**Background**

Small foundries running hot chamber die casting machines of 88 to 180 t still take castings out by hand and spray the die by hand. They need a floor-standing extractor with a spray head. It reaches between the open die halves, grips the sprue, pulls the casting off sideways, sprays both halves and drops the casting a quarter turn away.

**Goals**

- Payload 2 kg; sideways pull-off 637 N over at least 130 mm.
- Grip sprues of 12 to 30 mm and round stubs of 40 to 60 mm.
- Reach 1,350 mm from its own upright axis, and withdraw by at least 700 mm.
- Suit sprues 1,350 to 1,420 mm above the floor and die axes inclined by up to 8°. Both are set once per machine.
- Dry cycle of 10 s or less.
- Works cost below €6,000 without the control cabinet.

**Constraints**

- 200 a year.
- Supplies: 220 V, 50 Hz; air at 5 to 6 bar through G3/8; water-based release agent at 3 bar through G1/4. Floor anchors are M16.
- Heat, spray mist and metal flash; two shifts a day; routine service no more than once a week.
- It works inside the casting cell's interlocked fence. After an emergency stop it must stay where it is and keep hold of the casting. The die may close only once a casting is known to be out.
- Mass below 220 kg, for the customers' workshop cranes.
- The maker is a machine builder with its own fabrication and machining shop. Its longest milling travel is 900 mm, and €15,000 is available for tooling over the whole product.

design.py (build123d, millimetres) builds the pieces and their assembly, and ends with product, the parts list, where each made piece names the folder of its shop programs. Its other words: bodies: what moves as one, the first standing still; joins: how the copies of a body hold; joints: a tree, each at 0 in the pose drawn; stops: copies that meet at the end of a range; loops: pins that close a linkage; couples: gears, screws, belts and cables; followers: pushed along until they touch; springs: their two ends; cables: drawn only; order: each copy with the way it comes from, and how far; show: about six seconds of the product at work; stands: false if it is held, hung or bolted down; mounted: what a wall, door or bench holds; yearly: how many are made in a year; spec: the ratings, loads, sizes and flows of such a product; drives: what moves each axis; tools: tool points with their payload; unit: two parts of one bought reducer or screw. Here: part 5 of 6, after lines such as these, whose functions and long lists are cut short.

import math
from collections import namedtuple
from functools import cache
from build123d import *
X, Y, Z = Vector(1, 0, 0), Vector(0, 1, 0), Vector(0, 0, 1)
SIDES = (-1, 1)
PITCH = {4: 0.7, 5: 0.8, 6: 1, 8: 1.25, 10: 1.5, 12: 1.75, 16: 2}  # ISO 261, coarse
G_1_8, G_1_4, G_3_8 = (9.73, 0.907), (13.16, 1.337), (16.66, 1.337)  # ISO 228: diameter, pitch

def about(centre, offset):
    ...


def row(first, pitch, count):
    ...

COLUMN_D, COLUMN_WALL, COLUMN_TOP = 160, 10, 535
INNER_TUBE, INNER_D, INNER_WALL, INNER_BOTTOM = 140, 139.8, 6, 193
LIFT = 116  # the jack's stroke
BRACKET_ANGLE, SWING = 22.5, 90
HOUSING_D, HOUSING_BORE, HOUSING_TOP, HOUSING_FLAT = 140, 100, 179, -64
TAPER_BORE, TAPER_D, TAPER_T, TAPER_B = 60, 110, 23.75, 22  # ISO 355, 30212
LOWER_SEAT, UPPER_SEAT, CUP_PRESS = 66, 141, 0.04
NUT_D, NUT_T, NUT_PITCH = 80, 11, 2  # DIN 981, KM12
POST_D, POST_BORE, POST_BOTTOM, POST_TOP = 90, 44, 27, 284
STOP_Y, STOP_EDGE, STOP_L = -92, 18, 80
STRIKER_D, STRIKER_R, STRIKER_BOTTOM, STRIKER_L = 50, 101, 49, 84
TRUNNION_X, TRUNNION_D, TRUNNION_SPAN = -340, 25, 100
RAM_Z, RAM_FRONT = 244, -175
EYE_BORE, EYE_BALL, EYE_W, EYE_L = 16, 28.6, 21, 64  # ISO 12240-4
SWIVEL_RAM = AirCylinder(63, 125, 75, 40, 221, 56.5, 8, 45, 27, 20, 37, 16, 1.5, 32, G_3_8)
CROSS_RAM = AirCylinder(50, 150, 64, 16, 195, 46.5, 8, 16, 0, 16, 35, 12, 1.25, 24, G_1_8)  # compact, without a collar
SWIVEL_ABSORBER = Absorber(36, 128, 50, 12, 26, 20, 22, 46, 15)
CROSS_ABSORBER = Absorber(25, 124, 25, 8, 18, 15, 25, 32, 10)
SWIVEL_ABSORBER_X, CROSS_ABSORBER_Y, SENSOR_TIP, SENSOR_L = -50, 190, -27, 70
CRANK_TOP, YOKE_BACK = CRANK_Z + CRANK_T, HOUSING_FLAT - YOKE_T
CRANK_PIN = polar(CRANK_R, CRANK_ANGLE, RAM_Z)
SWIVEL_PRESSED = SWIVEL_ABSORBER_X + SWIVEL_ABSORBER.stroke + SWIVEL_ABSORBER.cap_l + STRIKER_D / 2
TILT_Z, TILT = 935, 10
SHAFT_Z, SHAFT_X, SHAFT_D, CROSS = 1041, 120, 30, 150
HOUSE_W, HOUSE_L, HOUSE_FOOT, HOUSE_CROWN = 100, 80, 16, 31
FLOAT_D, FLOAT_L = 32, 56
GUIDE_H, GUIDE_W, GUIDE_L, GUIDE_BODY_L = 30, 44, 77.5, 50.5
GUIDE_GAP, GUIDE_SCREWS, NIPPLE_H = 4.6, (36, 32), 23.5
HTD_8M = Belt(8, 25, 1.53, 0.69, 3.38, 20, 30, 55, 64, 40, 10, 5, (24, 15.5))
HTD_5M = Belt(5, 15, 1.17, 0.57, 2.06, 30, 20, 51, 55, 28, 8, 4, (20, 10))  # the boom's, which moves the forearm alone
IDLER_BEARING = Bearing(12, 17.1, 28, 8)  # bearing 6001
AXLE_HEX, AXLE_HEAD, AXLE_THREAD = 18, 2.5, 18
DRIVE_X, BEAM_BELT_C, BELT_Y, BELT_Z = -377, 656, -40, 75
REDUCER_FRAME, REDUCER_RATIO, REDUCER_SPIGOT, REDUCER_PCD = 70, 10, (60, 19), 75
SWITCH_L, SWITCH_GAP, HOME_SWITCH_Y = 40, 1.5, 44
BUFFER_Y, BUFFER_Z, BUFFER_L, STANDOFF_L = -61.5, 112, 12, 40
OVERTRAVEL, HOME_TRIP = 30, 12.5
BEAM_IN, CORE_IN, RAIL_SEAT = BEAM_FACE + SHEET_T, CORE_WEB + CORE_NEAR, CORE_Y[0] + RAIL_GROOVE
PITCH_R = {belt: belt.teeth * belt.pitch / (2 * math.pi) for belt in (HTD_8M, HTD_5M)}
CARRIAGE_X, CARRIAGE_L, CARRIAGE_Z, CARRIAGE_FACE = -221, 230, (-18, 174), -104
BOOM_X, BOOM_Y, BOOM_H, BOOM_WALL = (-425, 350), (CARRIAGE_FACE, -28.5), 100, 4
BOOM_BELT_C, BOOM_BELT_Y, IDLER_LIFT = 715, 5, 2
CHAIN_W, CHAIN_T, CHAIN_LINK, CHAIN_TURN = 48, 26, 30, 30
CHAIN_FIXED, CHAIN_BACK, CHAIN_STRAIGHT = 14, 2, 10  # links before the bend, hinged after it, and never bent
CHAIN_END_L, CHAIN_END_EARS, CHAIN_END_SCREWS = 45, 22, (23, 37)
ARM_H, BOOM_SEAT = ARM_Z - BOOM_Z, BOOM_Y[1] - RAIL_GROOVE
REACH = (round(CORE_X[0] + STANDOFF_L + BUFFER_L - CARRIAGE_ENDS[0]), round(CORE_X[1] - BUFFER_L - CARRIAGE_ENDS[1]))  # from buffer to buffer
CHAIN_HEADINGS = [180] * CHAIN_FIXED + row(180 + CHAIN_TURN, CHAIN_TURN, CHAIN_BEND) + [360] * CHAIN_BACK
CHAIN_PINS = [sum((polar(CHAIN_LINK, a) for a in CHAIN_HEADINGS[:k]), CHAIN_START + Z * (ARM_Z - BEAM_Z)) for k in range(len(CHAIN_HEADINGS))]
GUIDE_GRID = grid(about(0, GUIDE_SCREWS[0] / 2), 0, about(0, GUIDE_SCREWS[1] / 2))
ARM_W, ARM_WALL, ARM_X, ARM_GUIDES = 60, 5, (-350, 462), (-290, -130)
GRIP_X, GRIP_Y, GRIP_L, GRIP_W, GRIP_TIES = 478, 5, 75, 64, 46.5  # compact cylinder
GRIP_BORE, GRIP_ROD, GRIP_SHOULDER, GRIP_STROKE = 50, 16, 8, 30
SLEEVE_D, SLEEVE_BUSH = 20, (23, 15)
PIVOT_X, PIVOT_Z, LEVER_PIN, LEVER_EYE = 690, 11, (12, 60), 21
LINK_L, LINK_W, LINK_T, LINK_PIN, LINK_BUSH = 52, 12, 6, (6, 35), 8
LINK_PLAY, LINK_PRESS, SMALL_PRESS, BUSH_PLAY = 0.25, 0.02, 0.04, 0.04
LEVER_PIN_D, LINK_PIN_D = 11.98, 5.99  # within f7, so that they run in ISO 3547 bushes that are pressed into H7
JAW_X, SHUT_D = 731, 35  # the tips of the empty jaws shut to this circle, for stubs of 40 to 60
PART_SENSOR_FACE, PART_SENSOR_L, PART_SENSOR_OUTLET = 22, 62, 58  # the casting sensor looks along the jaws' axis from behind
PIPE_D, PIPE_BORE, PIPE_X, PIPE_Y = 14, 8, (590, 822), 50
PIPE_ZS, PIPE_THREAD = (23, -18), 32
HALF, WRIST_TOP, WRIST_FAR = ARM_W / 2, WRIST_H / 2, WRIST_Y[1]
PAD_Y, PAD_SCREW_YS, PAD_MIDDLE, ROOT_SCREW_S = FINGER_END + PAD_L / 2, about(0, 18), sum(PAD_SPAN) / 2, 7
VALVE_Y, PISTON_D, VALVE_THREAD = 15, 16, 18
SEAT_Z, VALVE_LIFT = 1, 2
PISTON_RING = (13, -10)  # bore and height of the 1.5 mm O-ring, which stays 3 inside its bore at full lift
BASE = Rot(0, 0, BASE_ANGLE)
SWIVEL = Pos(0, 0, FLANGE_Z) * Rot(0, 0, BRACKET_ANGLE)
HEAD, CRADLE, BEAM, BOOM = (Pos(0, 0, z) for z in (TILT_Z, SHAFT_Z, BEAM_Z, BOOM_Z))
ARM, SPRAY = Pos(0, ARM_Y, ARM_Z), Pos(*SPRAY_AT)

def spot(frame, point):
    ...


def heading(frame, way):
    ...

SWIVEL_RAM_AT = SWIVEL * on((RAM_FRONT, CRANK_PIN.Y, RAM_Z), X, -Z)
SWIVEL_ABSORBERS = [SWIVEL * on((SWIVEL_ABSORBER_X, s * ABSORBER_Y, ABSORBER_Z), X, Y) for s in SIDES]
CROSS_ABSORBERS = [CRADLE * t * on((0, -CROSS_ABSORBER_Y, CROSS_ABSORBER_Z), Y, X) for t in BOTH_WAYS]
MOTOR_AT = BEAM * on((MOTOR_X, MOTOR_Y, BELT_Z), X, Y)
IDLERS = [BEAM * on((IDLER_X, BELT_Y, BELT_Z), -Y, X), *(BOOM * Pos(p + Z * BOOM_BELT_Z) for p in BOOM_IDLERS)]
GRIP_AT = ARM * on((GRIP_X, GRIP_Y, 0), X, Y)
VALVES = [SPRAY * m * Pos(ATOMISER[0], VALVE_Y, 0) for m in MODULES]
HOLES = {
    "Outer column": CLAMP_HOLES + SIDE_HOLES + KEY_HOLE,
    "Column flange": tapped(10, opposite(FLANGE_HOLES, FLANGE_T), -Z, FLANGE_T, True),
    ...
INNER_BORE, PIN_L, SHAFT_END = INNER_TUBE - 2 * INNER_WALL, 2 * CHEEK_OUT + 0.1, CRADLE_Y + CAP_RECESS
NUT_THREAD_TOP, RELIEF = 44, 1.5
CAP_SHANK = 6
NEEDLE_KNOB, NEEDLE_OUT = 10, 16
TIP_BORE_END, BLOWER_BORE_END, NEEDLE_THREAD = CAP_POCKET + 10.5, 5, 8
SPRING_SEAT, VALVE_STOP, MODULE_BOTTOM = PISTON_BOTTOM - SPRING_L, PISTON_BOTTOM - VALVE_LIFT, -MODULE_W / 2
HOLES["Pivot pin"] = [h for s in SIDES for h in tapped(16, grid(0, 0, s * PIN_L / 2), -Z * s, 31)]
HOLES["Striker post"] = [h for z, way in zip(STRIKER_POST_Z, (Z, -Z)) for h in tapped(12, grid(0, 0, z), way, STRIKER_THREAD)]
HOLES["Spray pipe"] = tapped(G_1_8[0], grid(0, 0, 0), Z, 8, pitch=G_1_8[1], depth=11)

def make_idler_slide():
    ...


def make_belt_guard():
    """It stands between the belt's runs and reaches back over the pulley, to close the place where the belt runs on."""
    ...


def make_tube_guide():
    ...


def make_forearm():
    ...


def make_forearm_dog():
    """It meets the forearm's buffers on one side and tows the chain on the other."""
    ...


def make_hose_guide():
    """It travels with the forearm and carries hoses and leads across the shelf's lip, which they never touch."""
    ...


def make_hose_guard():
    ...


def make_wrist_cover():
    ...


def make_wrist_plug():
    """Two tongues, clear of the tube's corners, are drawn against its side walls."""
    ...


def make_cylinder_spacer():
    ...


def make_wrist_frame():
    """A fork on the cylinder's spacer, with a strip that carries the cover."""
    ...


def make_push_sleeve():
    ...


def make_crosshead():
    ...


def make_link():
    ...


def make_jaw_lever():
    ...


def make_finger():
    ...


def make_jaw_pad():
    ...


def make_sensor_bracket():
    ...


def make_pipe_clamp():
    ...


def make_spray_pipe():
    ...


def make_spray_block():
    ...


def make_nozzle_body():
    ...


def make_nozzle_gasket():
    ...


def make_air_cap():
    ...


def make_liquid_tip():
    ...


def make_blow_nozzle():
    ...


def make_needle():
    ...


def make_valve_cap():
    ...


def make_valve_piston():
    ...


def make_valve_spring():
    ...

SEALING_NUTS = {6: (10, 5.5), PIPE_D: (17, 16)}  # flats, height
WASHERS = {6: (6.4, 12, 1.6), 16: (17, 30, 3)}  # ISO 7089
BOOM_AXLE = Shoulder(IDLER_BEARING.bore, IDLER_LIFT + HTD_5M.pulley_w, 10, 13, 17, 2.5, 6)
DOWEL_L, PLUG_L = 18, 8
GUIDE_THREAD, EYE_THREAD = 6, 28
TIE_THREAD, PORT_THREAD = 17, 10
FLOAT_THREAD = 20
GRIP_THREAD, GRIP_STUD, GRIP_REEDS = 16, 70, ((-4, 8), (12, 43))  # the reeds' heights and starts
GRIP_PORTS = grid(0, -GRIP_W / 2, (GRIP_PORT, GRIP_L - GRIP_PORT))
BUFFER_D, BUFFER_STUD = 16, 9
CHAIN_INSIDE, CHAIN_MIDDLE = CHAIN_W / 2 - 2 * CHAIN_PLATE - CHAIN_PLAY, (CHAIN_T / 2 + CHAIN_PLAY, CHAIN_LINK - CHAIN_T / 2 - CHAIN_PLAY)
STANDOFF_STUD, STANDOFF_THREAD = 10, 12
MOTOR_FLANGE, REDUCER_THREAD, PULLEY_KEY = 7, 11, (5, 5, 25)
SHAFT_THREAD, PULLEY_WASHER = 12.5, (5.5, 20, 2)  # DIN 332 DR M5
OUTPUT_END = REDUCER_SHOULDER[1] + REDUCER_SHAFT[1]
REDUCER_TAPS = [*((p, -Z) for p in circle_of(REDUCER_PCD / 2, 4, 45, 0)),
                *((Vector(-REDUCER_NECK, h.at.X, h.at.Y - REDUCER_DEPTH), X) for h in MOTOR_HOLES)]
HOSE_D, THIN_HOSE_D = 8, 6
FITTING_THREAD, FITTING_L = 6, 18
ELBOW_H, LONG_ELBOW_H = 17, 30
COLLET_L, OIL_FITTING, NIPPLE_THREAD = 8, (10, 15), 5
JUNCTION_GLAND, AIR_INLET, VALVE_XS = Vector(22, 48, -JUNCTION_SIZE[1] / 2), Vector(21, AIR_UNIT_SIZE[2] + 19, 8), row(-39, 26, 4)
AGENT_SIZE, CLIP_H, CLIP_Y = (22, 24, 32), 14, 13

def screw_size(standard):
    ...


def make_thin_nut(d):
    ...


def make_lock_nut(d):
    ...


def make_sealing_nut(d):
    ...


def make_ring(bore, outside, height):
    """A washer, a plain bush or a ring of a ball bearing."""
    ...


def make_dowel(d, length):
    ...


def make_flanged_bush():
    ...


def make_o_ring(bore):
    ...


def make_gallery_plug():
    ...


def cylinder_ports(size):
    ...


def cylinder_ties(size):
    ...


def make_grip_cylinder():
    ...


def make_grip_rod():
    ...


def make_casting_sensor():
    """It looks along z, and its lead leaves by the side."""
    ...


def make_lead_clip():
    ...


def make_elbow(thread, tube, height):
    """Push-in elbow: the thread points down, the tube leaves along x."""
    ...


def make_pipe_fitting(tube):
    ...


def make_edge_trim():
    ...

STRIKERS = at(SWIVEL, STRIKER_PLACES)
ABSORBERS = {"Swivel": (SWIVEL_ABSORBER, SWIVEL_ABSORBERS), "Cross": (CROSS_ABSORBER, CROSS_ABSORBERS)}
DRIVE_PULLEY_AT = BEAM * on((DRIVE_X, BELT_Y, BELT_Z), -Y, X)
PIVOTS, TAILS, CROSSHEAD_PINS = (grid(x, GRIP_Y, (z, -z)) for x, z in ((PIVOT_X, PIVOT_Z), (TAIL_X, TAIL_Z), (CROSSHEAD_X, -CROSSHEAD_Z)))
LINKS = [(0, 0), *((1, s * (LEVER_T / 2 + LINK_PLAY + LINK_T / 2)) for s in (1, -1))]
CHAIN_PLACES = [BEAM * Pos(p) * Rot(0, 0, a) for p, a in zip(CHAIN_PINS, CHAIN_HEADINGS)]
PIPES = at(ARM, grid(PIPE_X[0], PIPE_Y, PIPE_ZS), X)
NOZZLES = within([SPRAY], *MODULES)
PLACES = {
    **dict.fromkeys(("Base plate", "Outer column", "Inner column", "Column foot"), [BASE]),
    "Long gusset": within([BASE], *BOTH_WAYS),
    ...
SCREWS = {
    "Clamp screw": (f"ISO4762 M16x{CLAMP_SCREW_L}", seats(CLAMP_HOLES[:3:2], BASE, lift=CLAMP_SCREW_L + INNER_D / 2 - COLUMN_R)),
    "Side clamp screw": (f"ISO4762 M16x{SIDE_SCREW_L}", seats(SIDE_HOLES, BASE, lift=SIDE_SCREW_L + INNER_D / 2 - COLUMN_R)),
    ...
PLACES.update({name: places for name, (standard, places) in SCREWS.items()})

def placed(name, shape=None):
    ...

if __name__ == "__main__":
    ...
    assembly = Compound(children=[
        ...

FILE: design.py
        *placed("Tube guide", make_tube_guide()),  # Tube guide
        *placed("Shelf nut", make_lock_nut(5)),  # Shelf nut
        *placed("Boom dowel", make_dowel(8, DOWEL_L)),  # Boom dowel
        *placed("Idler slide", make_idler_slide()),  # Idler slide
        *placed("Belt guard", make_belt_guard()),  # Belt guard
        *placed("Slide washer", make_ring(*WASHERS[6])),  # Slide washer
        *placed("Forearm", make_forearm()),  # Forearm
        *placed("Forearm dog", make_forearm_dog()),  # Forearm dog
        *placed("Edge trim", make_edge_trim()),  # Edge trim
        *placed("Hose guide", make_hose_guide()),  # Hose guide
        *placed("Wrist plug", make_wrist_plug()),  # Wrist plug
        *placed("Hose guard", make_hose_guard()),  # Hose guard
        *placed("Cylinder spacer", make_cylinder_spacer()),  # Cylinder spacer
        *placed("Wrist frame", make_wrist_frame()),  # Wrist frame
        *placed("Wrist cover", make_wrist_cover()),  # Wrist cover
        *placed("Crosshead", make_crosshead()),  # Crosshead
        *placed("Pipe clamp", make_pipe_clamp()),  # Pipe clamp
        *placed("Grip cylinder", make_grip_cylinder()),  # Grip cylinder
        *placed("Grip cylinder rod", make_grip_rod()),  # Grip cylinder rod
        *placed("Grip elbow", make_elbow(G_1_8[0], THIN_HOSE_D, LONG_ELBOW_H)),  # Grip elbow
        *placed("Grip fitting", make_pipe_fitting(THIN_HOSE_D)),  # Grip fitting
        *placed("Push sleeve", make_push_sleeve()),  # Push sleeve
        *placed("Sleeve bush", make_ring(SLEEVE_D, SLEEVE_BUSH[0] + SMALL_PRESS, SLEEVE_BUSH[1])),  # Sleeve bush
        *placed("Link", make_link()),  # Link
        *placed("Link bush", make_ring(LINK_PIN[0] + BUSH_PLAY, LINK_BUSH + SMALL_PRESS, LINK_T)),  # Link bush
        *placed("Link pin", make_dowel(LINK_PIN_D, LINK_PIN[1])),  # Link pin
        *placed("Jaw lever", make_jaw_lever()),  # Jaw lever
        *placed("Lever bush", make_flanged_bush()),  # Lever bush
        *placed("Lever pin", make_dowel(LEVER_PIN_D, LEVER_PIN[1])),  # Lever pin
        *placed("Finger", make_finger()),  # Finger
        *placed("Jaw pad", make_jaw_pad()),  # Jaw pad
        *placed("Sensor bracket", make_sensor_bracket()),  # Sensor bracket
        *placed("Casting sensor", make_casting_sensor()),  # Casting sensor
        *placed("Casting sensor nut", make_thin_nut(12)),  # Casting sensor nut
        *placed("Lead clip", make_lead_clip()),  # Lead clip
        *placed("Spray pipe", make_spray_pipe()),  # Spray pipe
        *placed("Air fitting", make_pipe_fitting(HOSE_D)),  # Air fitting
        *placed("Agent fitting", make_pipe_fitting(THIN_HOSE_D)),  # Agent fitting
        *placed("Pipe nut", make_sealing_nut(PIPE_D)),  # Pipe nut
        *placed("Spray block", make_spray_block()),  # Spray block
        *placed("Gallery plug", make_gallery_plug()),  # Gallery plug
        *placed("Nozzle body", make_nozzle_body()),  # Nozzle body
        *placed("Nozzle gasket", make_nozzle_gasket()),  # Nozzle gasket
        *placed("Air cap", make_air_cap()),  # Air cap
        *placed("Liquid tip", make_liquid_tip()),  # Liquid tip
        *placed("Blow nozzle", make_blow_nozzle()),  # Blow nozzle
        *placed("Needle", make_needle()),  # Needle
        *placed("Needle nut", make_sealing_nut(6)),  # Needle nut
        *placed("Valve cap", make_valve_cap()),  # Valve cap
        *placed("Valve piston", make_valve_piston()),  # Valve piston
        *placed("Valve spring", make_valve_spring()),  # Valve spring
        *placed("Piston ring", make_o_ring(PISTON_RING[0])),  # Piston ring
        *placed("Clamp screw"),  # Clamp screw
        *placed("Side clamp screw"),  # Side clamp screw
        *placed("Key screw"),  # Key screw
        *placed("Flange screw"),  # Flange screw
        *placed("Housing screw"),  # Housing screw
        *placed("Crank pin"),  # Crank pin
        *placed("Stop screw"),  # Stop screw
        *placed("Striker screw"),  # Striker screw
        *placed("Roller screw"),  # Roller screw
        *placed("Yoke screw"),  # Yoke screw
        *placed("Lug screw"),  # Lug screw
        *placed("Supply screw"),  # Supply screw
        *placed("Pivot screw"),  # Pivot screw
        *placed("Tilt lock screw"),  # Tilt lock screw
        *placed("Bush screw"),  # Bush screw
        *placed("Bush set screw"),  # Bush set screw
        *placed("Mount screw"),  # Mount screw
        *placed("Cross cylinder screw"),  # Cross cylinder screw
        *placed("Floating joint screw"),  # Floating joint screw
        *placed("Side plate screw"),  # Side plate screw
        *placed("Shaft flange screw"),  # Shaft flange screw
        *placed("Shaft screw"),  # Shaft screw
        *placed("Lid screw"),  # Lid screw
        *placed("Angle screw"),  # Angle screw
        *placed("Beam screw"),  # Beam screw
        *placed("Sole screw"),  # Sole screw
        *placed("End plate screw"),  # End plate screw
        *placed("Beam rail screw"),  # Beam rail screw
        *placed("Reducer screw"),  # Reducer screw
        *placed("Motor screw"),  # Motor screw
        *placed("Pulley screw"),  # Pulley screw
        *placed("Tension screw"),  # Tension screw
        *placed("Tension lock screw"),  # Tension lock screw
        *placed("Holder screw"),  # Holder screw
        *placed("Beam toothed plate screw"),  # Beam toothed plate screw
        *placed("Toothed plate screw"),  # Toothed plate screw
        *placed("Slider screw"),  # Slider screw
        *placed("Carriage screw"),  # Carriage screw
        *placed("Beam cover screw"),  # Beam cover screw
        *placed("Hood screw"),  # Hood screw
        *placed("Tray screw"),  # Tray screw
        *placed("Anchor screw"),  # Anchor screw
        *placed("Service screw"),  # Service screw
        *placed("Chain bracket screw"),  # Chain bracket screw
        *placed("Boom screw"),  # Boom screw
        *placed("Boom rail screw"),  # Boom rail screw
        *placed("Slide screw"),  # Slide screw
        *placed("Slide jack screw"),  # Slide jack screw
        *placed("Belt guard screw"),  # Belt guard screw
        *placed("Boom plate screw"),  # Boom plate screw
        *placed("Stop block screw"),  # Stop block screw
        *placed("Tube guide screw"),  # Tube guide screw
        *placed("Lubricator screw"),  # Lubricator screw
        *placed("Boom cover screw"),  # Boom cover screw
        *placed("Boom top screw"),  # Boom top screw
        *placed("Shelf screw"),  # Shelf screw
        *placed("Chain screw"),  # Chain screw
        *placed("Forearm screw"),  # Forearm screw
        *placed("Dog screw"),  # Dog screw
        *placed("Hose guide screw"),  # Hose guide screw
        *placed("Shank screw"),  # Shank screw
        *placed("Grip cylinder screw"),  # Grip cylinder screw
        *placed("Grip stud"),  # Grip stud
        *placed("Lever set screw"),  # Lever set screw
        *placed("Finger screw"),  # Finger screw
        *placed("Pad screw"),  # Pad screw
        *placed("Wrist cover screw"),  # Wrist cover screw
        *placed("Cover edge screw"),  # Cover edge screw
        *placed("Pipe clamp screw"),  # Pipe clamp screw
        *placed("Sensor bracket screw"),  # Sensor bracket screw
        *placed("Lead clip screw"),  # Lead clip screw
        *placed("Pipe set screw"),  # Pipe set screw
        *placed("Nozzle screw"),  # Nozzle screw
        *placed("Nozzle plug"),  # Nozzle plug
    ])


# ---------------------------------------------------------------- pieces
def xyz(vector):
    return [round(v, 3) for v in vector]


def thread(male, d, pitch, start, way, length):
    return {"male": male, "d": d, "pitch": pitch, "from": xyz(start), "to": xyz(Vector(start) + way * length)}


def shank(d, pitch, start, end):
    return thread(True, d, pitch, (0, 0, start), Z, end - start)


def bore(d, pitch, start, end):
    return thread(False, d, pitch, (0, 0, start), Z, end - start)


OUTER_THREADS = {
    "Post": shank(TAPER_BORE, NUT_PITCH, POST_BOTTOM, NUT_THREAD_TOP),
    "Beam axle": shank(IDLER_BEARING.bore, PITCH[IDLER_BEARING.bore], -AXLE_THREAD, 4),
    "Spray pipe": shank(PIPE_D, 1.5, PIPE_X[1] - PIPE_X[0], PIPE_X[1] - PIPE_X[0] - PIPE_THREAD),
    "Air cap": shank(16, 1, -CAP_SHANK, -RELIEF),
    "Liquid tip": shank(6, 1, -5, -RELIEF),
    "Blow nozzle": shank(10, 1, -7, -RELIEF),
    "Needle": shank(6, 1, -NEEDLE_THREAD, NEEDLE_OUT - 6 - RELIEF),
    "Valve cap": shank(VALVE_THREAD, 1, MODULE_BOTTOM + 5.5, MODULE_BOTTOM + RELIEF),
}
STEEL, STRONG_STEEL, SHEET = "mild steel S235", "structural steel S355", "aluminium 5052-H32"
ALUMINIUM, PROFILE = "aluminium 6061-T6", "aluminium 6063-T6"
BRASS = "brass C360"
BLACK, YELLOW = "#151517 paint", "#f5a800 paint"
MADE = [
    (STEEL, BLACK, "Base plate, Outer column, Long gusset, Short gusset, Column flange, Housing flange, Swivel housing"),
    (STEEL, BLACK, "Crank, Swivel bracket, Bracket rib, Trunnion lug, Tilt block, Cheek, Cheek rib, Saddle, Beam angle, Angle web"),
    (STRONG_STEEL, BLACK, "Inner column, Column foot, Post, Yoke"),
    ("alloy steel 42CrMo4", "blackened steel", "Beam axle"),  # bar as sold, quenched and tempered
    ("steel C45", "blackened steel", "Pivot pin, Shaft flange, Crank spacer, Long spacer, Middle spacer, Short spacer, Crosshead, Jaw pad"),
    ("steel C45", "blackened steel", "Striker post, Striker spacer, Striker washer, Beam idler spacer"),
    ("steel C45", "chrome", "Striker"),
    (STRONG_STEEL, "blackened steel", "Link, Jaw lever"),
    (STRONG_STEEL, YELLOW, "Finger"),
    ("hardened shaft steel", "ground steel", "Cross shaft"),
    (SHEET, YELLOW, "Beam cover, Motor hood, Boom cover, Hose shelf, Hose guard, Wrist cover, Near lid, Far lid, Belt guard"),
    (SHEET, BLACK, "Chain tray"),
    (ALUMINIUM, YELLOW, "Near side plate, Far side plate, Cradle end plate"),
    (ALUMINIUM, BLACK, "Sole, Beam nose plate, Beam tail plate, Belt anchor, Idler slide, Wrist frame, Pipe clamp, Boom tail plate, Sensor bracket"),
    (ALUMINIUM, "aluminium", "Cylinder mount, Tension block, Carriage plate, Boom nose plate, Spray block"),
    (ALUMINIUM, "aluminium", "Carriage holder, Belt holder, Stop block, Forearm dog, Wrist plug, Cylinder spacer"),
    (PROFILE, "aluminium", "Bush housing, Beam core, Slider, Boom core"),
    (PROFILE, YELLOW, "Forearm"),
    ("stainless steel 304", "stainless steel", "Spray pipe, Valve spring"),
    ("stainless steel 303", "stainless steel", "Valve piston, Push sleeve"),
    (BRASS, "brass", "Nozzle body, Air cap, Liquid tip, Blow nozzle, Needle, Valve cap"),
    ("rubber FKM", "black rubber", "Nozzle gasket"),
    ("acetal (POM)", "black plastic", "Tube guide, Hose guide"),
]
PIECES = {}
for material, finish, names in MADE:
    for name in names.split(", "):
        threads = [thread(False, h.d, h.pitch, h.at, h.way, h.thread)
                   for h in HOLES.get(name, []) if h.kind == "tap" and h.pitch != PITCH.get(h.d) or name == "Nozzle body" and h.kind == "tap"]
        threads += [OUTER_THREADS[name]] if name in OUTER_THREADS else []
        PIECES[name] = {"folder": name.lower().replace(" ", "_"), "material": material, "finish": finish, **({"threads": threads} if threads else {})}


def buy(what, *parts, **more):
    """A bought unit and its parts: name, material, finish, grams and threads."""
    for name, material, finish, grams, *threads in parts:
        PIECES[name] = {"bought": what, "material": material, "finish": finish, "grams": grams, **({"threads": threads} if threads else {}), **more}


def cylinder_threads(size):
    return [*(thread(False, *size.port, p, -Y, PORT_THREAD) for p in cylinder_ports(size)),
            *(thread(False, size.tie_d, PITCH[size.tie_d], p, -Z, TIE_THREAD) for p in cylinder_ties(size))]


def rod_thread(size):
    return shank(size.thread, size.thread_pitch, size.shoulder, size.shoulder + size.thread_l)


def bolt_thread(size):
    return shank(size.thread, PITCH[size.thread], -0.2 * size.thread_l, -size.thread_l)


BRIGHT = ("Beam cover screw", "Hood screw", "Boom cover screw", "Boom top screw", "Shelf screw", "Wrist cover screw", "Lid screw", "Bush screw",
          "Tension screw", "Nozzle screw", "Shank screw", "Tube guide screw", "Cover edge screw")
for name, (standard, places) in SCREWS.items():
    PIECES[name] = {"bought": standard, "finish": "zinc steel" if name in BRIGHT else YELLOW if name == "Side plate screw" else "blackened steel"}
for name, standard in {"Stop nut": "ISO4035 M16", "Rod end nut": "ISO4035 M16x1.5",
                       "Swivel sensor nut": "ISO4035 M12x1", "Floating joint nut": "ISO4035 M12x1.25", "Reach switch nut": "ISO4035 M8x1",
                       "Chain bracket nut": "ISO7040 M5", "Shelf nut": "ISO7040 M5", "Tilt washer": "ISO7089 M16", "Tension washer": "ISO7089 M6",
                       "Slide washer": "ISO7089 M6", "Boom dowel": f"ISO2338 8x{DOWEL_L}", "Casting sensor nut": "ISO4035 M12x1",
                       "Idler bearing inner ring": "BEARING 6001", "Idler bearing outer ring": "BEARING 6001",
                       "Striker bearing inner ring": "BEARING 6004", "Striker bearing outer ring": "BEARING 6004"}.items():
    PIECES[name] = {"bought": standard}
PIECES["Tilt washer"]["finish"] = "zinc steel"
PIECES["Nozzle plug"].update(material="stainless steel 304", finish="stainless steel")
PIECES["Piston ring"] = {"bought": f"ORING {PISTON_RING[0]}x1.5", "material": "rubber FKM"}
buy("hydraulic bottle jack 2 t, 181 closed, lift 116", ("Jack", "steel and cast iron", "red paint", 1620), ("Jack ram", "steel", "steel", 600))
buy("taper roller bearing 30212, 60 x 110 x 23.75", ("Taper bearing cup", "bearing steel 100Cr6", "ground steel", 290),
    ("Taper bearing cone", "bearing steel 100Cr6", "ground steel", 590))
buy("rotary shaft seal 80 x 110 x 10, type A, nbr", ("Post seal", "rubber NBR", "black rubber", 85))
buy("self-locking shaft nut KM12, M60 x 2", ("Post nut", "steel", "steel", 175, bore(TAPER_BORE, NUT_PITCH, 0, NUT_T)))
buy("parallel key DIN6885 A 5 x 5 x 25", ("Pulley key", "steel C45", "steel", 5))
for name, d, length, grams in (("Lever pin", LEVER_PIN_D, LEVER_PIN[1], 53), ("Link pin", LINK_PIN_D, LINK_PIN[1], 8)):
    buy(f"hardened and ground dowel pin {d} h5 x {length}, undersize", (name, "hardened stainless steel 420", "ground steel", grams))
for name, size, grams in (("Lever bush", "12 x 14 x 9 with flange", 4), ("Link bush", "6 x 8 x 6", 1), ("Sleeve bush", "20 x 23 x 15", 11)):
    buy(f"wrapped composite bush {size}, dry running", (name, "bronze strip with PTFE lining", "bronze", grams))
buy("low head shoulder screw 12 x 22, M10", ("Boom axle", "alloy steel 12.9", "blackened steel", 30, bolt_thread(BOOM_AXLE)))
buy("wrapped composite bush 25 x 28 x 15", ("Trunnion bush", "mild steel strip with sintered bronze and PTFE lining", "tin-plated steel", 14))
buy("tie-rod air cylinder 63 x 125 with trunnion, cushioned, 1559 N at 5 bar",
    ("Swivel cylinder", "aluminium", "black paint", 1750, *cylinder_threads(SWIVEL_RAM)),
    ("Swivel cylinder barrel", "aluminium", "aluminium", 240), ("Swivel cylinder rod", "steel", "chrome", 680, rod_thread(SWIVEL_RAM)))
buy("double-acting compact air cylinder 50 x 150, its rod extended by 27, with two 24 V reed switches, 982 N at 5 bar",
    ("Cross cylinder", "aluminium", "black paint", 950, *cylinder_threads(CROSS_RAM)),
    ("Cross cylinder rod", "steel", "chrome", 410, rod_thread(CROSS_RAM)))
buy("double-acting compact air cylinder 50 x 30 with two 24 V reed switches, 982 N at 5 bar",
    ("Grip cylinder", "aluminium", "black paint", 520, *(thread(False, *G_1_8, p, Y, 7) for p in GRIP_PORTS)),
    ("Grip cylinder rod", "steel", "chrome", 150, bore(10, PITCH[10], GRIP_L + GRIP_SHOULDER, GRIP_L + GRIP_SHOULDER - GRIP_THREAD)))
buy("female rod end M16 x 1.5, bore 16, 28.5 kN", ("Rod end", "zinc steel", "zinc steel", 157, thread(False, 16, 1.5, (-EYE_L, 0, 0), X, EYE_THREAD)),
    ("Rod end ball", "bearing steel", "chrome", 53))
buy("floating joint M12 x 1.25", ("Floating joint", "steel", "blackened steel", 220, bore(12, 1.25, 0, FLOAT_THREAD),
                                  bore(12, PITCH[12], FLOAT_L, FLOAT_L - FLOAT_THREAD)))
for axis, grams in (("Swivel", (720, 60, 120, 90)), ("Cross", (320, 35, 40, 35))):
    size = ABSORBERS[axis][0]
    buy(f"adjustable hydraulic shock absorber M{size.thread} x 1.5, stroke {size.stroke}, spring return",
        (f"{axis} absorber", "steel", "blackened steel", grams[0], shank(size.thread, 1.5, 0, -size.length)),
        (f"{axis} absorber knob", "aluminium", "aluminium", grams[1]), (f"{axis} absorber rod", "steel", "grey steel", grams[2]))
    buy(f"absorber lock nut M{size.thread} x 1.5",
        (f"{axis} absorber nut", "steel", "blackened steel", grams[3], bore(size.thread, 1.5, 0, size.nut_t)))
buy("sealed self-aligning linear bearing of high capacity, 30 x 47 x 68, 8300 N", ("Ball bush", "bearing steel", "ground steel", 210))
buy("profile rail and carriage 20, standard, 720 long, 17.8 kN", ("Rail", "bearing steel", "ground steel", 1590),
    ("Guide block", "bearing steel", "ground steel", 300, *(thread(False, 5, PITCH[5], (p.X, p.Z, GUIDE_H), -Z, GUIDE_THREAD) for p in GUIDE_GRID),
     thread(False, 6, PITCH[6], (-GUIDE_L / 2, 0, NIPPLE_H), X, NIPPLE_THREAD + 2)))
buy("push-in fitting M6-4 for oil", ("Oil fitting", "brass", "nickel", 6, shank(6, PITCH[6], 0, -NIPPLE_THREAD)))
buy("grease nipple M6, 90 degrees, DIN 71412 C", ("Grease nipple", "steel", "zinc steel", 7, shank(6, PITCH[6], 0, -NIPPLE_THREAD)))
buy("right-angle planetary reducer, frame 70, 10:1, 40 N m, taper roller output bearings for 3200 N radial at mid-shaft",
    ("Reducer", "aluminium and steel", "grey paint", 1650, *(thread(False, 5, PITCH[5], p, way, REDUCER_THREAD) for p, way in REDUCER_TAPS)),
    ("Reducer output", "steel", "steel", 720, bore(5, PITCH[5], OUTPUT_END, OUTPUT_END - SHAFT_THREAD)), ("Reducer input", "steel", "steel", 130))
buy("AC servo motor 220 V 400 W, 1.27 N m, 3000 rpm, with 24 V brake and 17 bit encoder",
    ("Motor stator", "aluminium, iron and copper", "black paint", 880), ("Motor rotor", "steel", "steel", 380),
    ("Motor brake", "steel and copper", "black paint", 420), ("Motor encoder", "PA6", "black plastic", 110))
buy("flanged pulley HTD 8M with 20 teeth, for a 25 mm belt, keyed bore 16", ("Drive pulley", "steel C45", "blackened steel", 360))
buy("hardened shaft end washer 5.5 x 20 x 2", ("Pulley washer", "steel C45", "blackened steel", 5))
buy("idler timing pulley HTD 8M, 20 teeth, 25 mm belt, bore 28", ("Beam idler", "aluminium 6061", "aluminium", 95))
buy("idler timing pulley HTD 5M, 30 teeth, 15 mm belt, bore 28", ("Idler pulley", "aluminium 6061", "aluminium", 55))
for name, size, centres, grams_a_mm in (("Beam belt", HTD_8M, BEAM_BELT_C, 0.165), ("Boom belt", HTD_5M, BOOM_BELT_C, 0.062)):
    length = 2 * centres + size.teeth * size.pitch
    buy(f"polyurethane timing belt round-tooth {size.pitch} mm, {size.width} wide, steel cords, made endless to {length} long, "
        f"{length // size.pitch} teeth", (name, "TPU", "black rubber", round(grams_a_mm * length)), flexible=True)
buy("toothed clamp plate HTD 8M for a 25 mm belt", ("Beam toothed plate", "aluminium", "aluminium", 56))
buy("toothed clamp plate HTD 5M for a 15 mm belt", ("Toothed plate", "aluminium", "aluminium", 28))
buy(f"urethane buffer {BUFFER_D} x {BUFFER_L} with M6 stud", ("Buffer", "TPU", "black rubber", 8, shank(6, PITCH[6], 0, -BUFFER_STUD)))
buy(f"male-female hexagon standoff M6 x {STANDOFF_L} + 10, 10 across flats, steel",
    ("Buffer standoff", "steel", "zinc steel", 27, shank(6, PITCH[6], 0, -STANDOFF_STUD),
     bore(6, PITCH[6], STANDOFF_L, STANDOFF_L - STANDOFF_THREAD)))
buy("inductive proximity switch M12 x 1, 24 V, 4 mm on all metals", ("Swivel sensor", "brass", "nickel", 45, shank(12, 1, -1, -SENSOR_L)))
buy("inductive proximity switch M8 x 1, 24 V, 2 mm on all metals", ("Reach switch", "brass", "nickel", 14, shank(8, 1, -1, -SWITCH_L)))
buy("photoelectric switch M12 x 1, 24 V, light-on, background suppression 20 to 120 mm, glass window, side lead",
    ("Casting sensor", "brass", "nickel", 25, shank(12, 1, -1, -PART_SENSOR_L)))
buy("cable clip for a 3 mm lead, M5 hole", ("Lead clip", "PA6", "black plastic", 1))
for name, port, size, grams in (("Swivel elbow", "G3/8-8", G_3_8, 32), ("Cross elbow", "G1/8-8", G_1_8, 16), ("Grip elbow", "G1/8-6", G_1_8, 12)):
    buy(f"push-in elbow {port} with throttle", (name, "brass and PBT", "black plastic", grams, shank(*size, 0, -FITTING_THREAD)))
for name, tube in (("Air fitting", HOSE_D), ("Agent fitting", THIN_HOSE_D), ("Grip fitting", THIN_HOSE_D)):
    buy(f"push-in fitting G1/8-{tube}", (name, "brass", "nickel", 12, shank(*G_1_8, 0, -FITTING_THREAD)))
for name, d, pitch, *look in (("Needle nut", 6, 1, "stainless steel 304", "stainless steel", 3), ("Pipe nut", PIPE_D, 1.5, "brass", "brass", 13)):
    buy(f"sealing lock nut M{d} x {pitch} with a moulded ring in its face", (name, *look, bore(d, pitch, 0, SEALING_NUTS[d][1])))
buy("wall connector G1/4 to a 6 mm hose", ("Agent inlet", "brass", "nickel", 110, thread(False, *G_1_4, (0, AGENT_SIZE[2], 0), -Y, PORT_THREAD)))
buy("conduit clip for 21 mm conduit", ("Conduit clip", "PA6", "black plastic", 6))
buy("taper screw plug DIN906 M10x1, stainless, hexagon socket 5",
    ("Gallery plug", "stainless steel 304", "stainless steel", 4, shank(10, 1, 0, -PLUG_L)))
buy("conduit fitting M20 x 1.5 for 21 mm conduit", ("Conduit fitting", "PA6", "black plastic", 12, shank(20, 1.5, 0, -12)))
buy("push-in open grommet for a 40 mm hole in 1.5 mm sheet", ("Lid grommet", "rubber NBR", "black rubber", 8))
buy("rubber edge trim for a 48 x 40 window in a 5 mm wall", ("Edge trim", "rubber NBR", "black rubber", 5))
buy("power inlet and junction box IP65 with two M23 and one M12 socket, 250 V 16 A, 6 A fuses and earth stud",
    ("Junction box", "aluminium", "black paint", 400))
buy("air unit G3/8: filter-regulator, 24 V soft-start and dump valve, and 5/3 valve with double pilot check block",
    ("Air unit", "aluminium", "black paint", 780, thread(False, *G_3_8, AIR_INLET, -X, PORT_THREAD)))
buy("terminal box IP65 with 24 terminals and five M8 sockets, 24 V", ("Terminal box", "ABS", "grey plastic", 95),
    ("Terminal strip", "brass and PA6", "grey plastic", 55))
buy("manifold with push-in ports and 24 V 2.5 W valves: 5/3 with its own regulator and double pilot check block, "
    "bistable 5/2 with inlet check valve, 2/2 for air and 2/2 for release agent", ("Valve manifold", "aluminium", "aluminium", 860))
buy("automatic oil lubricator with four metered outlets, timer and its own battery", ("Lubricator", "aluminium and PC", "grey plastic", 380))
buy("cable chain 26 x 48, pitch 30, radius 56, with end brackets", ("Chain link", "PA6-GF30", "black plastic", 9),
    ("Cable chain", "PA6-GF30", "black plastic", 9 * CHAIN_STRAIGHT), ("Chain bracket", "PA6-GF30", "black plastic", 22),
    ("Chain end", "PA6-GF30", "black plastic", 24, *(thread(False, 5, PITCH[5], (x, 0, HALF), -Z, HALF - CHAIN_INSIDE) for x in CHAIN_END_SCREWS)))


# ---------------------------------------------------------------- bodies and order of assembly
BODIES = {"stand": []}


def copies(names, *numbers):
    """The copies of these pieces: all, or those with these numbers."""
    return [f"{name}-{k}" for name in names.split(", ") for k in numbers or range(1, len(PLACES[name]) + 1)]


def own(body, names, *numbers):
    BODIES.setdefault(body, []).extend(copies(names, *numbers))
    return copies(names, *numbers)


def put(what, way=None, travel=0, **more):
    return {"put": what, **({"from": xyz(way), "travel": travel} if way else {}), **more}


def slip(body, name, travel, *numbers):
    """Steps that bring these copies in along their own axes."""
    ways = {}
    for copy in own(body, name, *numbers):
        ways.setdefault(tuple(xyz(heading(PLACES[name][int(copy.split("-")[1]) - 1], Z * math.copysign(1, travel)))), []).append(copy)
    return [put(what, way, abs(travel)) for way, what in ways.items()]


def screw_in(body, name, *numbers):
    return slip(body, name, screw_size(SCREWS[name][0])[1] + 12, *numbers)


def group(name, steps, way, travel):
    return [{"group": name, "steps": steps}, put([f"@{name}"], way, travel)]


def absorber(axis, body, k, *path):
    """It is screwed in from behind with its nut on; along the path, if something stands on its axis."""
    size, places = ABSORBERS[axis]
    way, length = heading(places[k - 1], Z), size.length + size.stroke + size.cap_l
    parts = own(body, f"{axis} absorber, {axis} absorber knob", k) + own(f"{axis.lower()} absorber {k}", f"{axis} absorber rod", k)
    name, steps = f"{axis.lower()} absorber {k}", [put(parts), put(own(body, f"{axis} absorber nut", k), way, length)]
    return [{"group": name, "steps": steps}, put([f"@{name}"], path=[xyz(move) for move in path or [-way * length]])]


def bearing_pair(wheel, body, k, between, length):
    """Two ball bearings are pressed into a wheel of this length, with a spacer between their inner rings."""
    names = f"{wheel} bearing inner ring", f"{wheel} bearing outer ring"
    rings = [own(body, names[0], n) + own(f"{wheel.lower()} {k}", names[1], n) for n in (2 * k - 1, 2 * k)]
    way = heading(PLACES[names[0]][2 * k - 1], Z)
    return [put(rings[0], -way, 15), put(between, way, length), put(rings[1], way, 15)]


def striker(k, way):
    roller = [put(own(f"striker {k}", "Striker", k)), *bearing_pair("Striker", "post", k, own("post", "Striker spacer", k), STRIKER_L),
              put(own("post", "Striker post", k), Z, STRIKER_L + 5), *slip("post", "Striker washer", 5, k), *screw_in("post", "Roller screw", k)]
    return group(f"striker {k}", roller, way, 60)


def belt_clamp(body, plate, k, *path):
    """A toothed plate is laid into the belt's teeth, and four screws draw it down."""
    return [put(own(body, plate, k), path=[xyz(move) for move in path]), *screw_in(body, f"{plate} screw", *row(4 * k - 3, 1, 4))]


def link(k):
    return [put(own(f"link {k}", "Link", k)), *slip(f"link {k}", "Link bush", 10, 2 * k - 1, 2 * k)]


def lever(k):
    return [put(own(f"jaw {k}", "Jaw lever", k)), *slip(f"jaw {k}", "Lever bush", 12, 2 * k - 1, 2 * k)]


def finger(k):
    body, way = f"jaw {k}", Z if k == 1 else -Z
    steps = [put(own(body, "Finger", k)), put(own(body, "Jaw pad", 2 * k - 1, 2 * k), -way, 20), *screw_in(body, "Pad screw", *row(4 * k - 3, 1, 4))]
    return [*group(f"finger {k}", steps, way, 30), *screw_in(body, "Finger screw", 2 * k - 1, 2 * k)]


def nozzle(k):
    valve, way, down = f"valve {k}", heading(NOZZLES[k - 1], -Y), heading(NOZZLES[k - 1], -Z)
    piston = [put(own(valve, "Valve piston", k)), put(own(valve, "Piston ring", k), in_place="opened")]
    needle = [put(own("forearm", "Needle", k)), put(own("forearm", "Needle nut", k), -way, 20)]
    steps = [put(own("forearm", "Nozzle body", k)), *screw_in("forearm", "Nozzle plug", k), *group(f"piston {k}", piston, down, 32),
             *slip("forearm", "Valve spring", -15, k),
             *slip("forearm", "Valve cap", -15, k), *slip("forearm", "Liquid tip", 15, k), *slip("forearm", "Air cap", 22, k),
             *slip("forearm", "Blow nozzle", 10, k), *group(f"needle {k}", needle, way, 20)]
    return group(f"nozzle {k}", steps, way, 10)


SPRAYERS, CHAIN_BODIES = range(1, len(NOZZLES) + 1), [f"chain {k + 1}" for k in range(len(CHAIN_PLACES))]
BACK, ASIDE = -heading(SWIVEL, X), heading(SWIVEL, Y)

STAND = [
    put(own("stand", "Base plate")), put(own("stand", "Outer column"), Z, 20), put(own("stand", "Long gusset, Short gusset"), Z, 20),
    put(own("stand", "Jack") + own("lift", "Jack ram"), -heading(BASE, Y), 150),
    *group("inner column", [put(own("lift", "Inner column")), put(own("lift", "Column foot"), -Z, 25), put(own("lift", "Column flange"), Z, 30)], Z,
           COLUMN_TOP - INNER_BOTTOM + 10),
    *screw_in("stand", "Key screw"), *slip("stand", "Clamp screw", 15), *slip("stand", "Side clamp screw", 15),
]
POST = [
    put(own("post", "Post")), put(own("post", "Tilt block"), Z, 20), put(own("post", "Crank"), -Z, CRANK_TOP),
]
SWIVEL_UNIT = [
    put(own("lift", "Swivel housing")), put(own("lift", "Taper bearing cup", 1) + own("post", "Taper bearing cone", 1), Z, 45),
    put(own("lift", "Post seal"), Z, 15), *group("post", POST, Z, HOUSING_TOP),
    put(own("lift", "Taper bearing cup", 2) + own("post", "Taper bearing cone", 2), -Z, 55), put(own("post", "Post nut"), -Z, 30),
    put(own("lift", "Housing flange"), -Z, 10), *screw_in("lift", "Housing screw"),
]
SWIVEL_CYLINDER = [
    put(own("ram", "Swivel cylinder, Swivel cylinder barrel") + own("ram rod", "Swivel cylinder rod")), put(own("ram rod", "Rod end nut"), -BACK, 35),
    put(own("ram rod", "Rod end") + own("post", "Rod end ball"), -BACK, 25), *slip("ram", "Swivel elbow", 10),
]
SWIVEL_DRIVE = [
    *group("bracket", [put(own("lift", "Yoke")), put(own("lift", "Swivel bracket"), BACK, 10), put(own("lift", "Bracket rib"), ASIDE, 60)], BACK, 40),
    *screw_in("lift", "Yoke screw"),
    put(own("lift", "Air unit, Agent inlet, Conduit clip"), ASIDE, 20), *screw_in("lift", "Supply screw", 3, 4, 5, 6, 7),
    *striker(1, -BACK), *striker(2, ASIDE), *screw_in("post", "Striker screw"),
    *group("stop", [put(own("lift", "Stop screw")), put(own("lift", "Stop nut"), -BACK, STOP_L)], BACK, STOP_L),
    *absorber("Swivel", "lift", 1), *absorber("Swivel", "lift", 2, BACK * 106, ASIDE * 80),
    *slip("lift", "Swivel sensor", -60), *slip("lift", "Swivel sensor nut", 20),
    put(own("lift", "Junction box"), ASIDE, 20), *screw_in("lift", "Supply screw", 1, 2),
    *group("lower lug", [put(own("lift", "Trunnion lug", 1)), *slip("lift", "Trunnion bush", 20, 1)], ASIDE, 20),
    *screw_in("lift", "Lug screw", 1, 3), *slip("post", "Crank spacer", 10),
    *group("swivel cylinder", SWIVEL_CYLINDER, Z, 20), *slip("post", "Crank pin", 85),
    *group("upper lug", [put(own("lift", "Trunnion lug", 2)), *slip("lift", "Trunnion bush", 20, 2)], Z, 30), *screw_in("lift", "Lug screw", 2, 4),
]
TILT_HEAD = [
    put(own("head", "Saddle")), put(own("head", "Cheek"), -Z, 10), put(own("head", "Cheek rib"), -Z, 120),
    *(step for k in range(1, 5) for step in group(f"bush {k}",
        [put(own("head", "Bush housing", k)), *slip("head", "Ball bush", HOUSE_L, k), *screw_in("head", "Bush set screw", k)], Z, 10)),
    *screw_in("head", "Bush screw"), put(own("head", "Cylinder mount"), Z, 10), *screw_in("head", "Mount screw"),
    put(own("head", "Cross cylinder") + own("cradle", "Cross cylinder rod"), -Y, 140),
    *screw_in("head", "Cross cylinder screw"), *slip("head", "Cross elbow", 8),
    put(own("cradle", "Floating joint nut"), Y, 25), put(own("cradle", "Floating joint"), Y, 20),
]
CRADLE_FRAME = [
    put(own("cradle", "Cross shaft"), -Y, 2 * SHAFT_END), put(own("cradle", "Far side plate"), Y, 25), *screw_in("cradle", "Floating joint screw"),
    put(own("cradle", "Cradle end plate"), Z, 100), put(own("cradle", "Near side plate"), -Y, 25), *screw_in("cradle", "Side plate screw"),
    *slip("cradle", "Shaft flange", 10), *screw_in("cradle", "Shaft flange screw"), *screw_in("cradle", "Shaft screw"),
    *absorber("Cross", "cradle", 1), *absorber("Cross", "cradle", 2),
    put(own("cradle", "Near lid, Far lid"), Z, 10), *screw_in("cradle", "Lid screw"), put(own("cradle", "Lid grommet", 1), Z, 10),
    *(step for k, way in ((1, X), (2, -X))
      for step in group(f"angle {k}", [put(own("cradle", "Beam angle", k)), put(own("cradle", "Angle web", 2 * k - 1, 2 * k), -Z, 80)], way, 20)),
    *screw_in("cradle", "Angle screw"),
]
# On the bench each endless belt is laid round its pulleys and gets its moving clamp; they go in as one.
BEAM_BELT = [
    put(own("drive", "Drive pulley") + own("idler 1", "Beam idler")),
    *bearing_pair("Idler", "cradle", 1, own("cradle", "Beam idler spacer"), HTD_8M.pulley_w), put(own("cradle", "Beam belt"), in_place="threaded"),
    put(own("carriage", "Carriage holder"), -Z, 10), *belt_clamp("carriage", "Beam toothed plate", 1, Z * 6, -Y * 50),
]
BOOM_BELT = [
    put(own("idler 2", "Idler pulley", 1) + own("idler 3", "Idler pulley", 2)),
    *(step for k in (1, 2) for step in bearing_pair("Idler", "carriage", k + 1, own("carriage", "Middle spacer", k), HTD_5M.pulley_w)),
    put(own("carriage", "Boom belt"), in_place="threaded"), put(own("forearm", "Belt holder"), Y, 10),
    *belt_clamp("forearm", "Toothed plate", 2, -Y * 4, Z * 40),
]
BEAM_UNIT = [
    put(own("cradle", "Beam core")), put(own("cradle", "Sole"), -Z, 10), *screw_in("cradle", "Sole screw"),
    put(own("cradle", "Rail", 1, 2), -Y, 10), *screw_in("cradle", "Beam rail screw"), put(own("carriage", "Guide block", 3, 4), X, 540),
    put(own("carriage", "Guide block", 1, 2), -X, 160), *slip("carriage", "Oil fitting", 10),
    *slip("cradle", "Reach switch", 45), *slip("cradle", "Reach switch nut", 15),
    put(own("cradle", "Reducer") + own("drive", "Reducer output") + own("rotor", "Reducer input"), Y, 140), *screw_in("cradle", "Reducer screw"),
    *slip("drive", "Pulley key", 8), put(own("cradle", "Tension block"), X, 90), *slip("cradle", "Tension washer", 5),
    *screw_in("cradle", "Tension lock screw"), *slip("cradle", "Long spacer", 15), *group("beam belt", BEAM_BELT, -Y, 45),
    *slip("cradle", "Beam axle", 75), *slip("drive", "Pulley washer", 5), *screw_in("drive", "Pulley screw"),
    put(own("carriage", "Slider"), -Y, 40), *screw_in("carriage", "Slider screw"), *screw_in("carriage", "Holder screw"),
    *group("nose plate", [put(own("cradle", "Beam nose plate")), *slip("cradle", "Buffer", 12, 2)], X, 20),
    *group("tail plate", [put(own("cradle", "Beam tail plate")), *slip("cradle", "Buffer standoff", 12, 1), *slip("cradle", "Buffer", 12, 1)],
           -X, 70),
    *screw_in("cradle", "End plate screw"), *screw_in("cradle", "Tension screw"),
    put(own("cradle", "Motor stator, Motor brake, Motor encoder") + own("rotor", "Motor rotor"), -X, 50), *screw_in("cradle", "Motor screw"),
    *slip("cradle", "Conduit fitting", 15),
    put(own("cradle", "Beam cover"), -Y, 30), *screw_in("cradle", "Beam cover screw"), put(own("carriage", "Carriage plate"), -Y, 10),
    *screw_in("carriage", "Carriage screw"),
    put(own("cradle", "Motor hood"), Z, 160), *screw_in("cradle", "Hood screw"), put(own("cradle", "Terminal box, Terminal strip"), Y, 10),
    put(own("cradle", "Lid grommet", 2), Y, 10), put(own("cradle", "Valve manifold"), Y, 10), *screw_in("cradle", "Service screw"),
    put(own("cradle", "Chain tray"), Z, 10), *screw_in("cradle", "Tray screw"), put(own("cradle", "Chain bracket"), Z, 10),
    *slip("cradle", "Chain bracket screw", 65), *slip("cradle", "Chain bracket nut", 12),
    put(own("cradle", "Belt anchor"), Z, 10), *screw_in("cradle", "Anchor screw"), *slip("carriage", "Boom dowel", 15),
]
BOOM_UNIT = [
    put(own("carriage", "Boom core")), put(own("carriage", "Rail", 3), Y, 10), *screw_in("carriage", "Boom rail screw"),
    put(own("forearm", "Guide block", 6), X, 540), put(own("forearm", "Guide block", 5), -X, 190), *slip("forearm", "Grease nipple", 10),
    put(own("carriage", "Idler slide"), -Z, 10), *slip("carriage", "Slide washer", 5), *screw_in("carriage", "Slide screw"),
    *slip("carriage", "Short spacer", 15), *group("boom belt", BOOM_BELT, Y, 70), *slip("carriage", "Boom axle", 60),
    *(put(own("carriage", "Belt guard", k), path=[xyz(way * 20), xyz(-Z * 50)]) for k, way in ((1, X), (2, -X))),
    *screw_in("carriage", "Belt guard screw"),
    put(own("carriage", "Boom nose plate"), X, 10), put(own("carriage", "Boom tail plate"), -X, 10), *screw_in("carriage", "Boom plate screw"),
    *screw_in("carriage", "Slide jack screw"), *slip("carriage", "Buffer standoff", 12, 2), put(own("carriage", "Stop block"), Y, 10),
    *screw_in("carriage", "Stop block screw"), *slip("carriage", "Buffer", 12, 3, 4), put(own("carriage", "Tube guide"), -Z, 10),
    *screw_in("carriage", "Tube guide screw"), put(own("carriage", "Lubricator"), -X, 10), *screw_in("carriage", "Lubricator screw"),
]
LINKAGE = [
    put(own("crosshead", "Crosshead")), *group("link 1", link(1), X, 20), *slip("crosshead", "Link pin", 40, 1, 2),
    *group("lever 1", lever(1), X, 20), *slip("jaw 1", "Link pin", 40, 3), *group("link 2", link(2), Y, 10),
    *group("lever 2", lever(2) + slip("jaw 2", "Link pin", 40, 4), -Y, 45), *group("link 3", link(3), -Y, 10),
]
# With the crosshead drawn back and the rod run out, the spacer is slid against the cylinder. The rod's flats then lie 5 to 11 behind the
# frame, where a spanner tightens the stud while the fork holds the crosshead. Then spacer and cylinder are pushed home.
GRIP_CYLINDER = [put(own("forearm", "Grip cylinder") + own("crosshead", "Grip cylinder rod")), *slip("crosshead", "Grip stud", 20),
                 put(own("forearm", "Cylinder spacer"), X, 100), *slip("crosshead", "Push sleeve", 60), *slip("forearm", "Grip fitting", 10),
                 *slip("forearm", "Grip elbow", 10)]
CASTING_SENSOR = [put(own("forearm", "Sensor bracket")), *slip("forearm", "Casting sensor", -50), *slip("forearm", "Casting sensor nut", 45)]
WRIST = [
    put(own("forearm", "Wrist frame")), *slip("forearm", "Sleeve bush", 120), *group("linkage", LINKAGE, Z, 70), *slip("forearm", "Lever pin", 70),
    *screw_in("forearm", "Lever set screw"), *group("grip cylinder", GRIP_CYLINDER, -X, 145), put(own("forearm", "Wrist plug"), -X, 10),
    *screw_in("forearm", "Grip cylinder screw"), *finger(1), *finger(2), put(own("forearm", "Pipe clamp"), Y, 10),
    *screw_in("forearm", "Pipe clamp screw"), *group("casting sensor", CASTING_SENSOR, Y, 50), *screw_in("forearm", "Sensor bracket screw"),
    *slip("forearm", "Lead clip", 10), *screw_in("forearm", "Lead clip screw"),
]
FOREARM = [
    put(own("forearm", "Forearm")), *slip("forearm", "Edge trim", 12), put(own("forearm", "Hose guide"), Y, 10),
    *screw_in("forearm", "Hose guide screw"), put(own("forearm", "Forearm dog"), Z, 10),
    *slip("forearm", "Dog screw", ARM_W + 15, 1, 2, 3, 4), *group("wrist", WRIST, X, 70), *screw_in("forearm", "Shank screw"),
    put(own("forearm", "Hose guard, Wrist cover"), Z, 65), *screw_in("forearm", "Wrist cover screw"), *screw_in("forearm", "Cover edge screw"),
]
SPRAY_HEAD = [
    put(own("forearm", "Spray block")), *slip("forearm", "Gallery plug", 12),
    *(step for k in (1, 2) for step in group(f"pipe {k}", [put(own("forearm", "Spray pipe", k)), put(own("forearm", "Pipe nut", k), X, 25)], -X, 15)),
    put(own("forearm", "Nozzle gasket", 1, 2, 3), -Y, 5), put(own("forearm", "Nozzle gasket", 4, 5, 6), Y, 5),
    *(step for k in SPRAYERS for step in nozzle(k)), *screw_in("forearm", "Nozzle screw"),
]
CHAIN = [own(body, "Chain link", k)[0] for k, body in enumerate(CHAIN_BODIES[:-1], 1)] + own(CHAIN_BODIES[-1], "Cable chain")
ORDER = [
    *STAND, *group("swivel", SWIVEL_UNIT, Z, 10), *slip("lift", "Flange screw", POST_TOP + 110), *SWIVEL_DRIVE,
    *group("head", TILT_HEAD, Z, 110), *slip("head", "Pivot pin", PIN_L + 5), *slip("head", "Tilt washer", 120, 1, 4),
    *slip("post", "Tilt washer", 120, 2, 3, 5, 6), *screw_in("head", "Pivot screw"), *screw_in("post", "Tilt lock screw"),
    *CRADLE_FRAME, *group("beam", BEAM_UNIT, Z, 30), *slip("cradle", "Beam screw", 150), *group("boom", BOOM_UNIT, Z, 40),
    *slip("carriage", "Boom screw", BOOM_H + 20), *belt_clamp("cradle", "Toothed plate", 1, Y * 12, Z * BOOM_H),
    {"group": "forearm", "steps": FOREARM}, put(["@forearm"], path=[xyz(Y * HALF), xyz(Z * BOOM_H)]), *slip("forearm", "Forearm screw", 135),
    *slip("forearm", "Dog screw", ARM_W + 15, 5, 6),
    put(own("forearm", "Chain end"), Y, 30), *screw_in("forearm", "Chain screw"),
    *group("spray head", SPRAY_HEAD, X, 100), *screw_in("forearm", "Pipe set screw"), *slip("forearm", "Air fitting", 10),
    *slip("forearm", "Agent fitting", 10),
    put(own("carriage", "Boom cover"), Z, 110), *screw_in("carriage", "Boom cover screw"), *screw_in("carriage", "Boom top screw"),
    put(own("carriage", "Hose shelf"), path=[[0, 0, -41], [200, 0, 0], [0, 120, 0]]), *screw_in("carriage", "Shelf screw"),
    put(own("carriage", "Shelf nut"), path=[[0, -12, 0], [0, 0, -35]]), put(CHAIN[::2], in_place="threaded"), put(CHAIN[1::2], in_place="threaded"),
]


# ---------------------------------------------------------------- joints
def joint(kind, name, parent, child, frame, point, axis, span=None, **more):
    return {"name": name, "type": kind, "on": parent, "moves": child, "at": xyz(spot(frame, point)), "axis": xyz(heading(frame, axis)),
            **({"range": list(span)} if span else {}), **more}


def joined(how, first, *others):
    return [[first, other, how] for other in others]


ORIGIN = (0, 0, 0)
JOINTS = [
    joint("slide", "lift", "stand", "lift", SWIVEL, ORIGIN, Z, (0, LIFT), holds_by=["Clamp screw-1", "Inner column-1"]),
    # At 0 the casting is dropped, and the cylinder's cushioned piston ends the swing; the stop screw ends it at the die.
    joint("hinge", "swivel", "lift", "post", SWIVEL, (0, 0, UPPER_SEAT), Z, (-SWING, 0)),
    joint("hinge", "ram swing", "lift", "ram", SWIVEL, (TRUNNION_X, CRANK_PIN.Y, RAM_Z), Z, (-0.5, 5)),
    joint("slide", "ram stroke", "ram", "ram rod", SWIVEL_RAM_AT, ORIGIN, Z, (0, SWIVEL_RAM.stroke)),
    *(joint("slide", f"swivel absorber {k + 1}", "lift", f"swivel absorber {k + 1}", place, ORIGIN, Z, (pressed - SWIVEL_ABSORBER.stroke, pressed))
      for k, (place, pressed) in enumerate(zip(SWIVEL_ABSORBERS, (0, SWIVEL_PRESSED)))),
    *(joint("hinge", f"striker {k}", "post", f"striker {k}", place, (0, 0, STRIKER_L / 2), Z) for k, place in enumerate(STRIKERS, 1)),
    joint("hinge", "tilt", "post", "head", HEAD, ORIGIN, X, (-TILT, TILT), holds_by=["Tilt washer-2", "Cheek-1"]),
    joint("slide", "cross", "head", "cradle", CRADLE, (SHAFT_X, 0, 0), Y, about(0, CROSS / 2)),
    *(joint("slide", f"cross absorber {k + 1}", "cradle", f"cross absorber {k + 1}", place, ORIGIN, Z, (-CROSS_ABSORBER.stroke, 0))
      for k, place in enumerate(CROSS_ABSORBERS)),
    joint("slide", "reach", "cradle", "carriage", BEAM, (CARRIAGE_X, RAIL_SEAT, BELT_Z), X, REACH),
    joint("hinge", "drive pulley", "cradle", "drive", DRIVE_PULLEY_AT, ORIGIN, Z),
    joint("hinge", "motor", "cradle", "rotor", MOTOR_AT, ORIGIN, Z),
    *(joint("hinge", f"idler {k + 1}", "carriage" if k else "cradle", f"idler {k + 1}", place, ORIGIN, Z) for k, place in enumerate(IDLERS)),
    joint("slide", "forearm", "carriage", "forearm", BOOM, (ARM_GUIDES[0], BOOM_SEAT, ARM_H), X, REACH),
    # The jaws open 36 degrees each. At 5 bar the pads' ribs press a sprue of 12 with 2410 N in all, one of 20 with 1640 N and one of 30 with
    # 1140 N; their tips press a stub of 40 with 2040 N, one of 50 with 1360 N and one of 60 with 960 N.
    joint("slide", "grip", "forearm", "crosshead", GRIP_AT, (0, 0, GRIP_L), Z, (-GRIP_STROKE, 0)),
    *(joint("hinge", f"link {n}", "crosshead", f"link {n}", ARM, CROSSHEAD_PINS[k] + Y * y, -Y * SIDES[k], (-1, 38))
      for n, (k, y) in enumerate(LINKS, 1)),
    *(joint("hinge", f"jaw {k + 1}", "forearm", f"jaw {k + 1}", ARM, p, Y * s, (-0.5, 37)) for k, (p, s) in enumerate(zip(PIVOTS, SIDES))),
    # The chain's links bend one way only. Its last pin sits in the bracket on the forearm, which tows it.
    *(joint("hinge", body, before, body, BEAM, pin, Z, (back - ahead, back - ahead + CHAIN_TURN), limp=True)
      for before, body, pin, back, ahead in zip(["cradle", *CHAIN_BODIES], CHAIN_BODIES, CHAIN_PINS, [180, *CHAIN_HEADINGS], CHAIN_HEADINGS)),
    *(joint("slide", f"valve {k + 1}", "forearm", f"valve {k + 1}", place, ORIGIN, -Z, (0, VALVE_LIFT), holds_by="load")
      for k, place in enumerate(VALVES)),
]
DRIVE_TURN, IDLER_TURN = (360 / (size.teeth * size.pitch) for size in (HTD_8M, HTD_5M))
MOTOR_TORQUE, MOTOR_PEAK, MOTOR_RPM = 1.27, 3.82, 3000
DRIVE_EFFICIENCY, AIR_BAR = 0.9, (5, 6)
CROSS_BAR = 4  # about what the cross slide's own regulator is set to, for 637 N at the jaws on a level die axis
REACH_FORCES = [round(torque * REDUCER_RATIO * DRIVE_EFFICIENCY * 1000 / PITCH_R[HTD_8M]) for torque in (MOTOR_TORQUE, MOTOR_PEAK)]


def thrust(bore, bar):
    return math.pi * bore**2 / 4 * bar / 10


SWIVEL_TORQUES = [round((thrust(SWIVEL_RAM.bore, bar) - thrust(SWIVEL_RAM.rod, bar)) * CRANK_PIN.Y / 1000) for bar in AIR_BAR]
PULL_OFF, TOOL_POINT = 637, xyz(spot(ARM, (JAW_X, PAD_Y, 0)))
PIPE_MOUTHS = [xyz(spot(pipe, (0, 0, 2 - FITTING_L))) for pipe in PIPES]
SPRAY_ON, SPRAY_OFF = ({f"valve {k}": lift for k in SPRAYERS} for lift in (VALVE_LIFT, 0))
WORKING_LINKS, STUB_STOP = (REACH[1] - OVERTRAVEL) // CHAIN_LINK, 6  # a sprue of 15 or a stub of 40 stops the piston 6 mm short
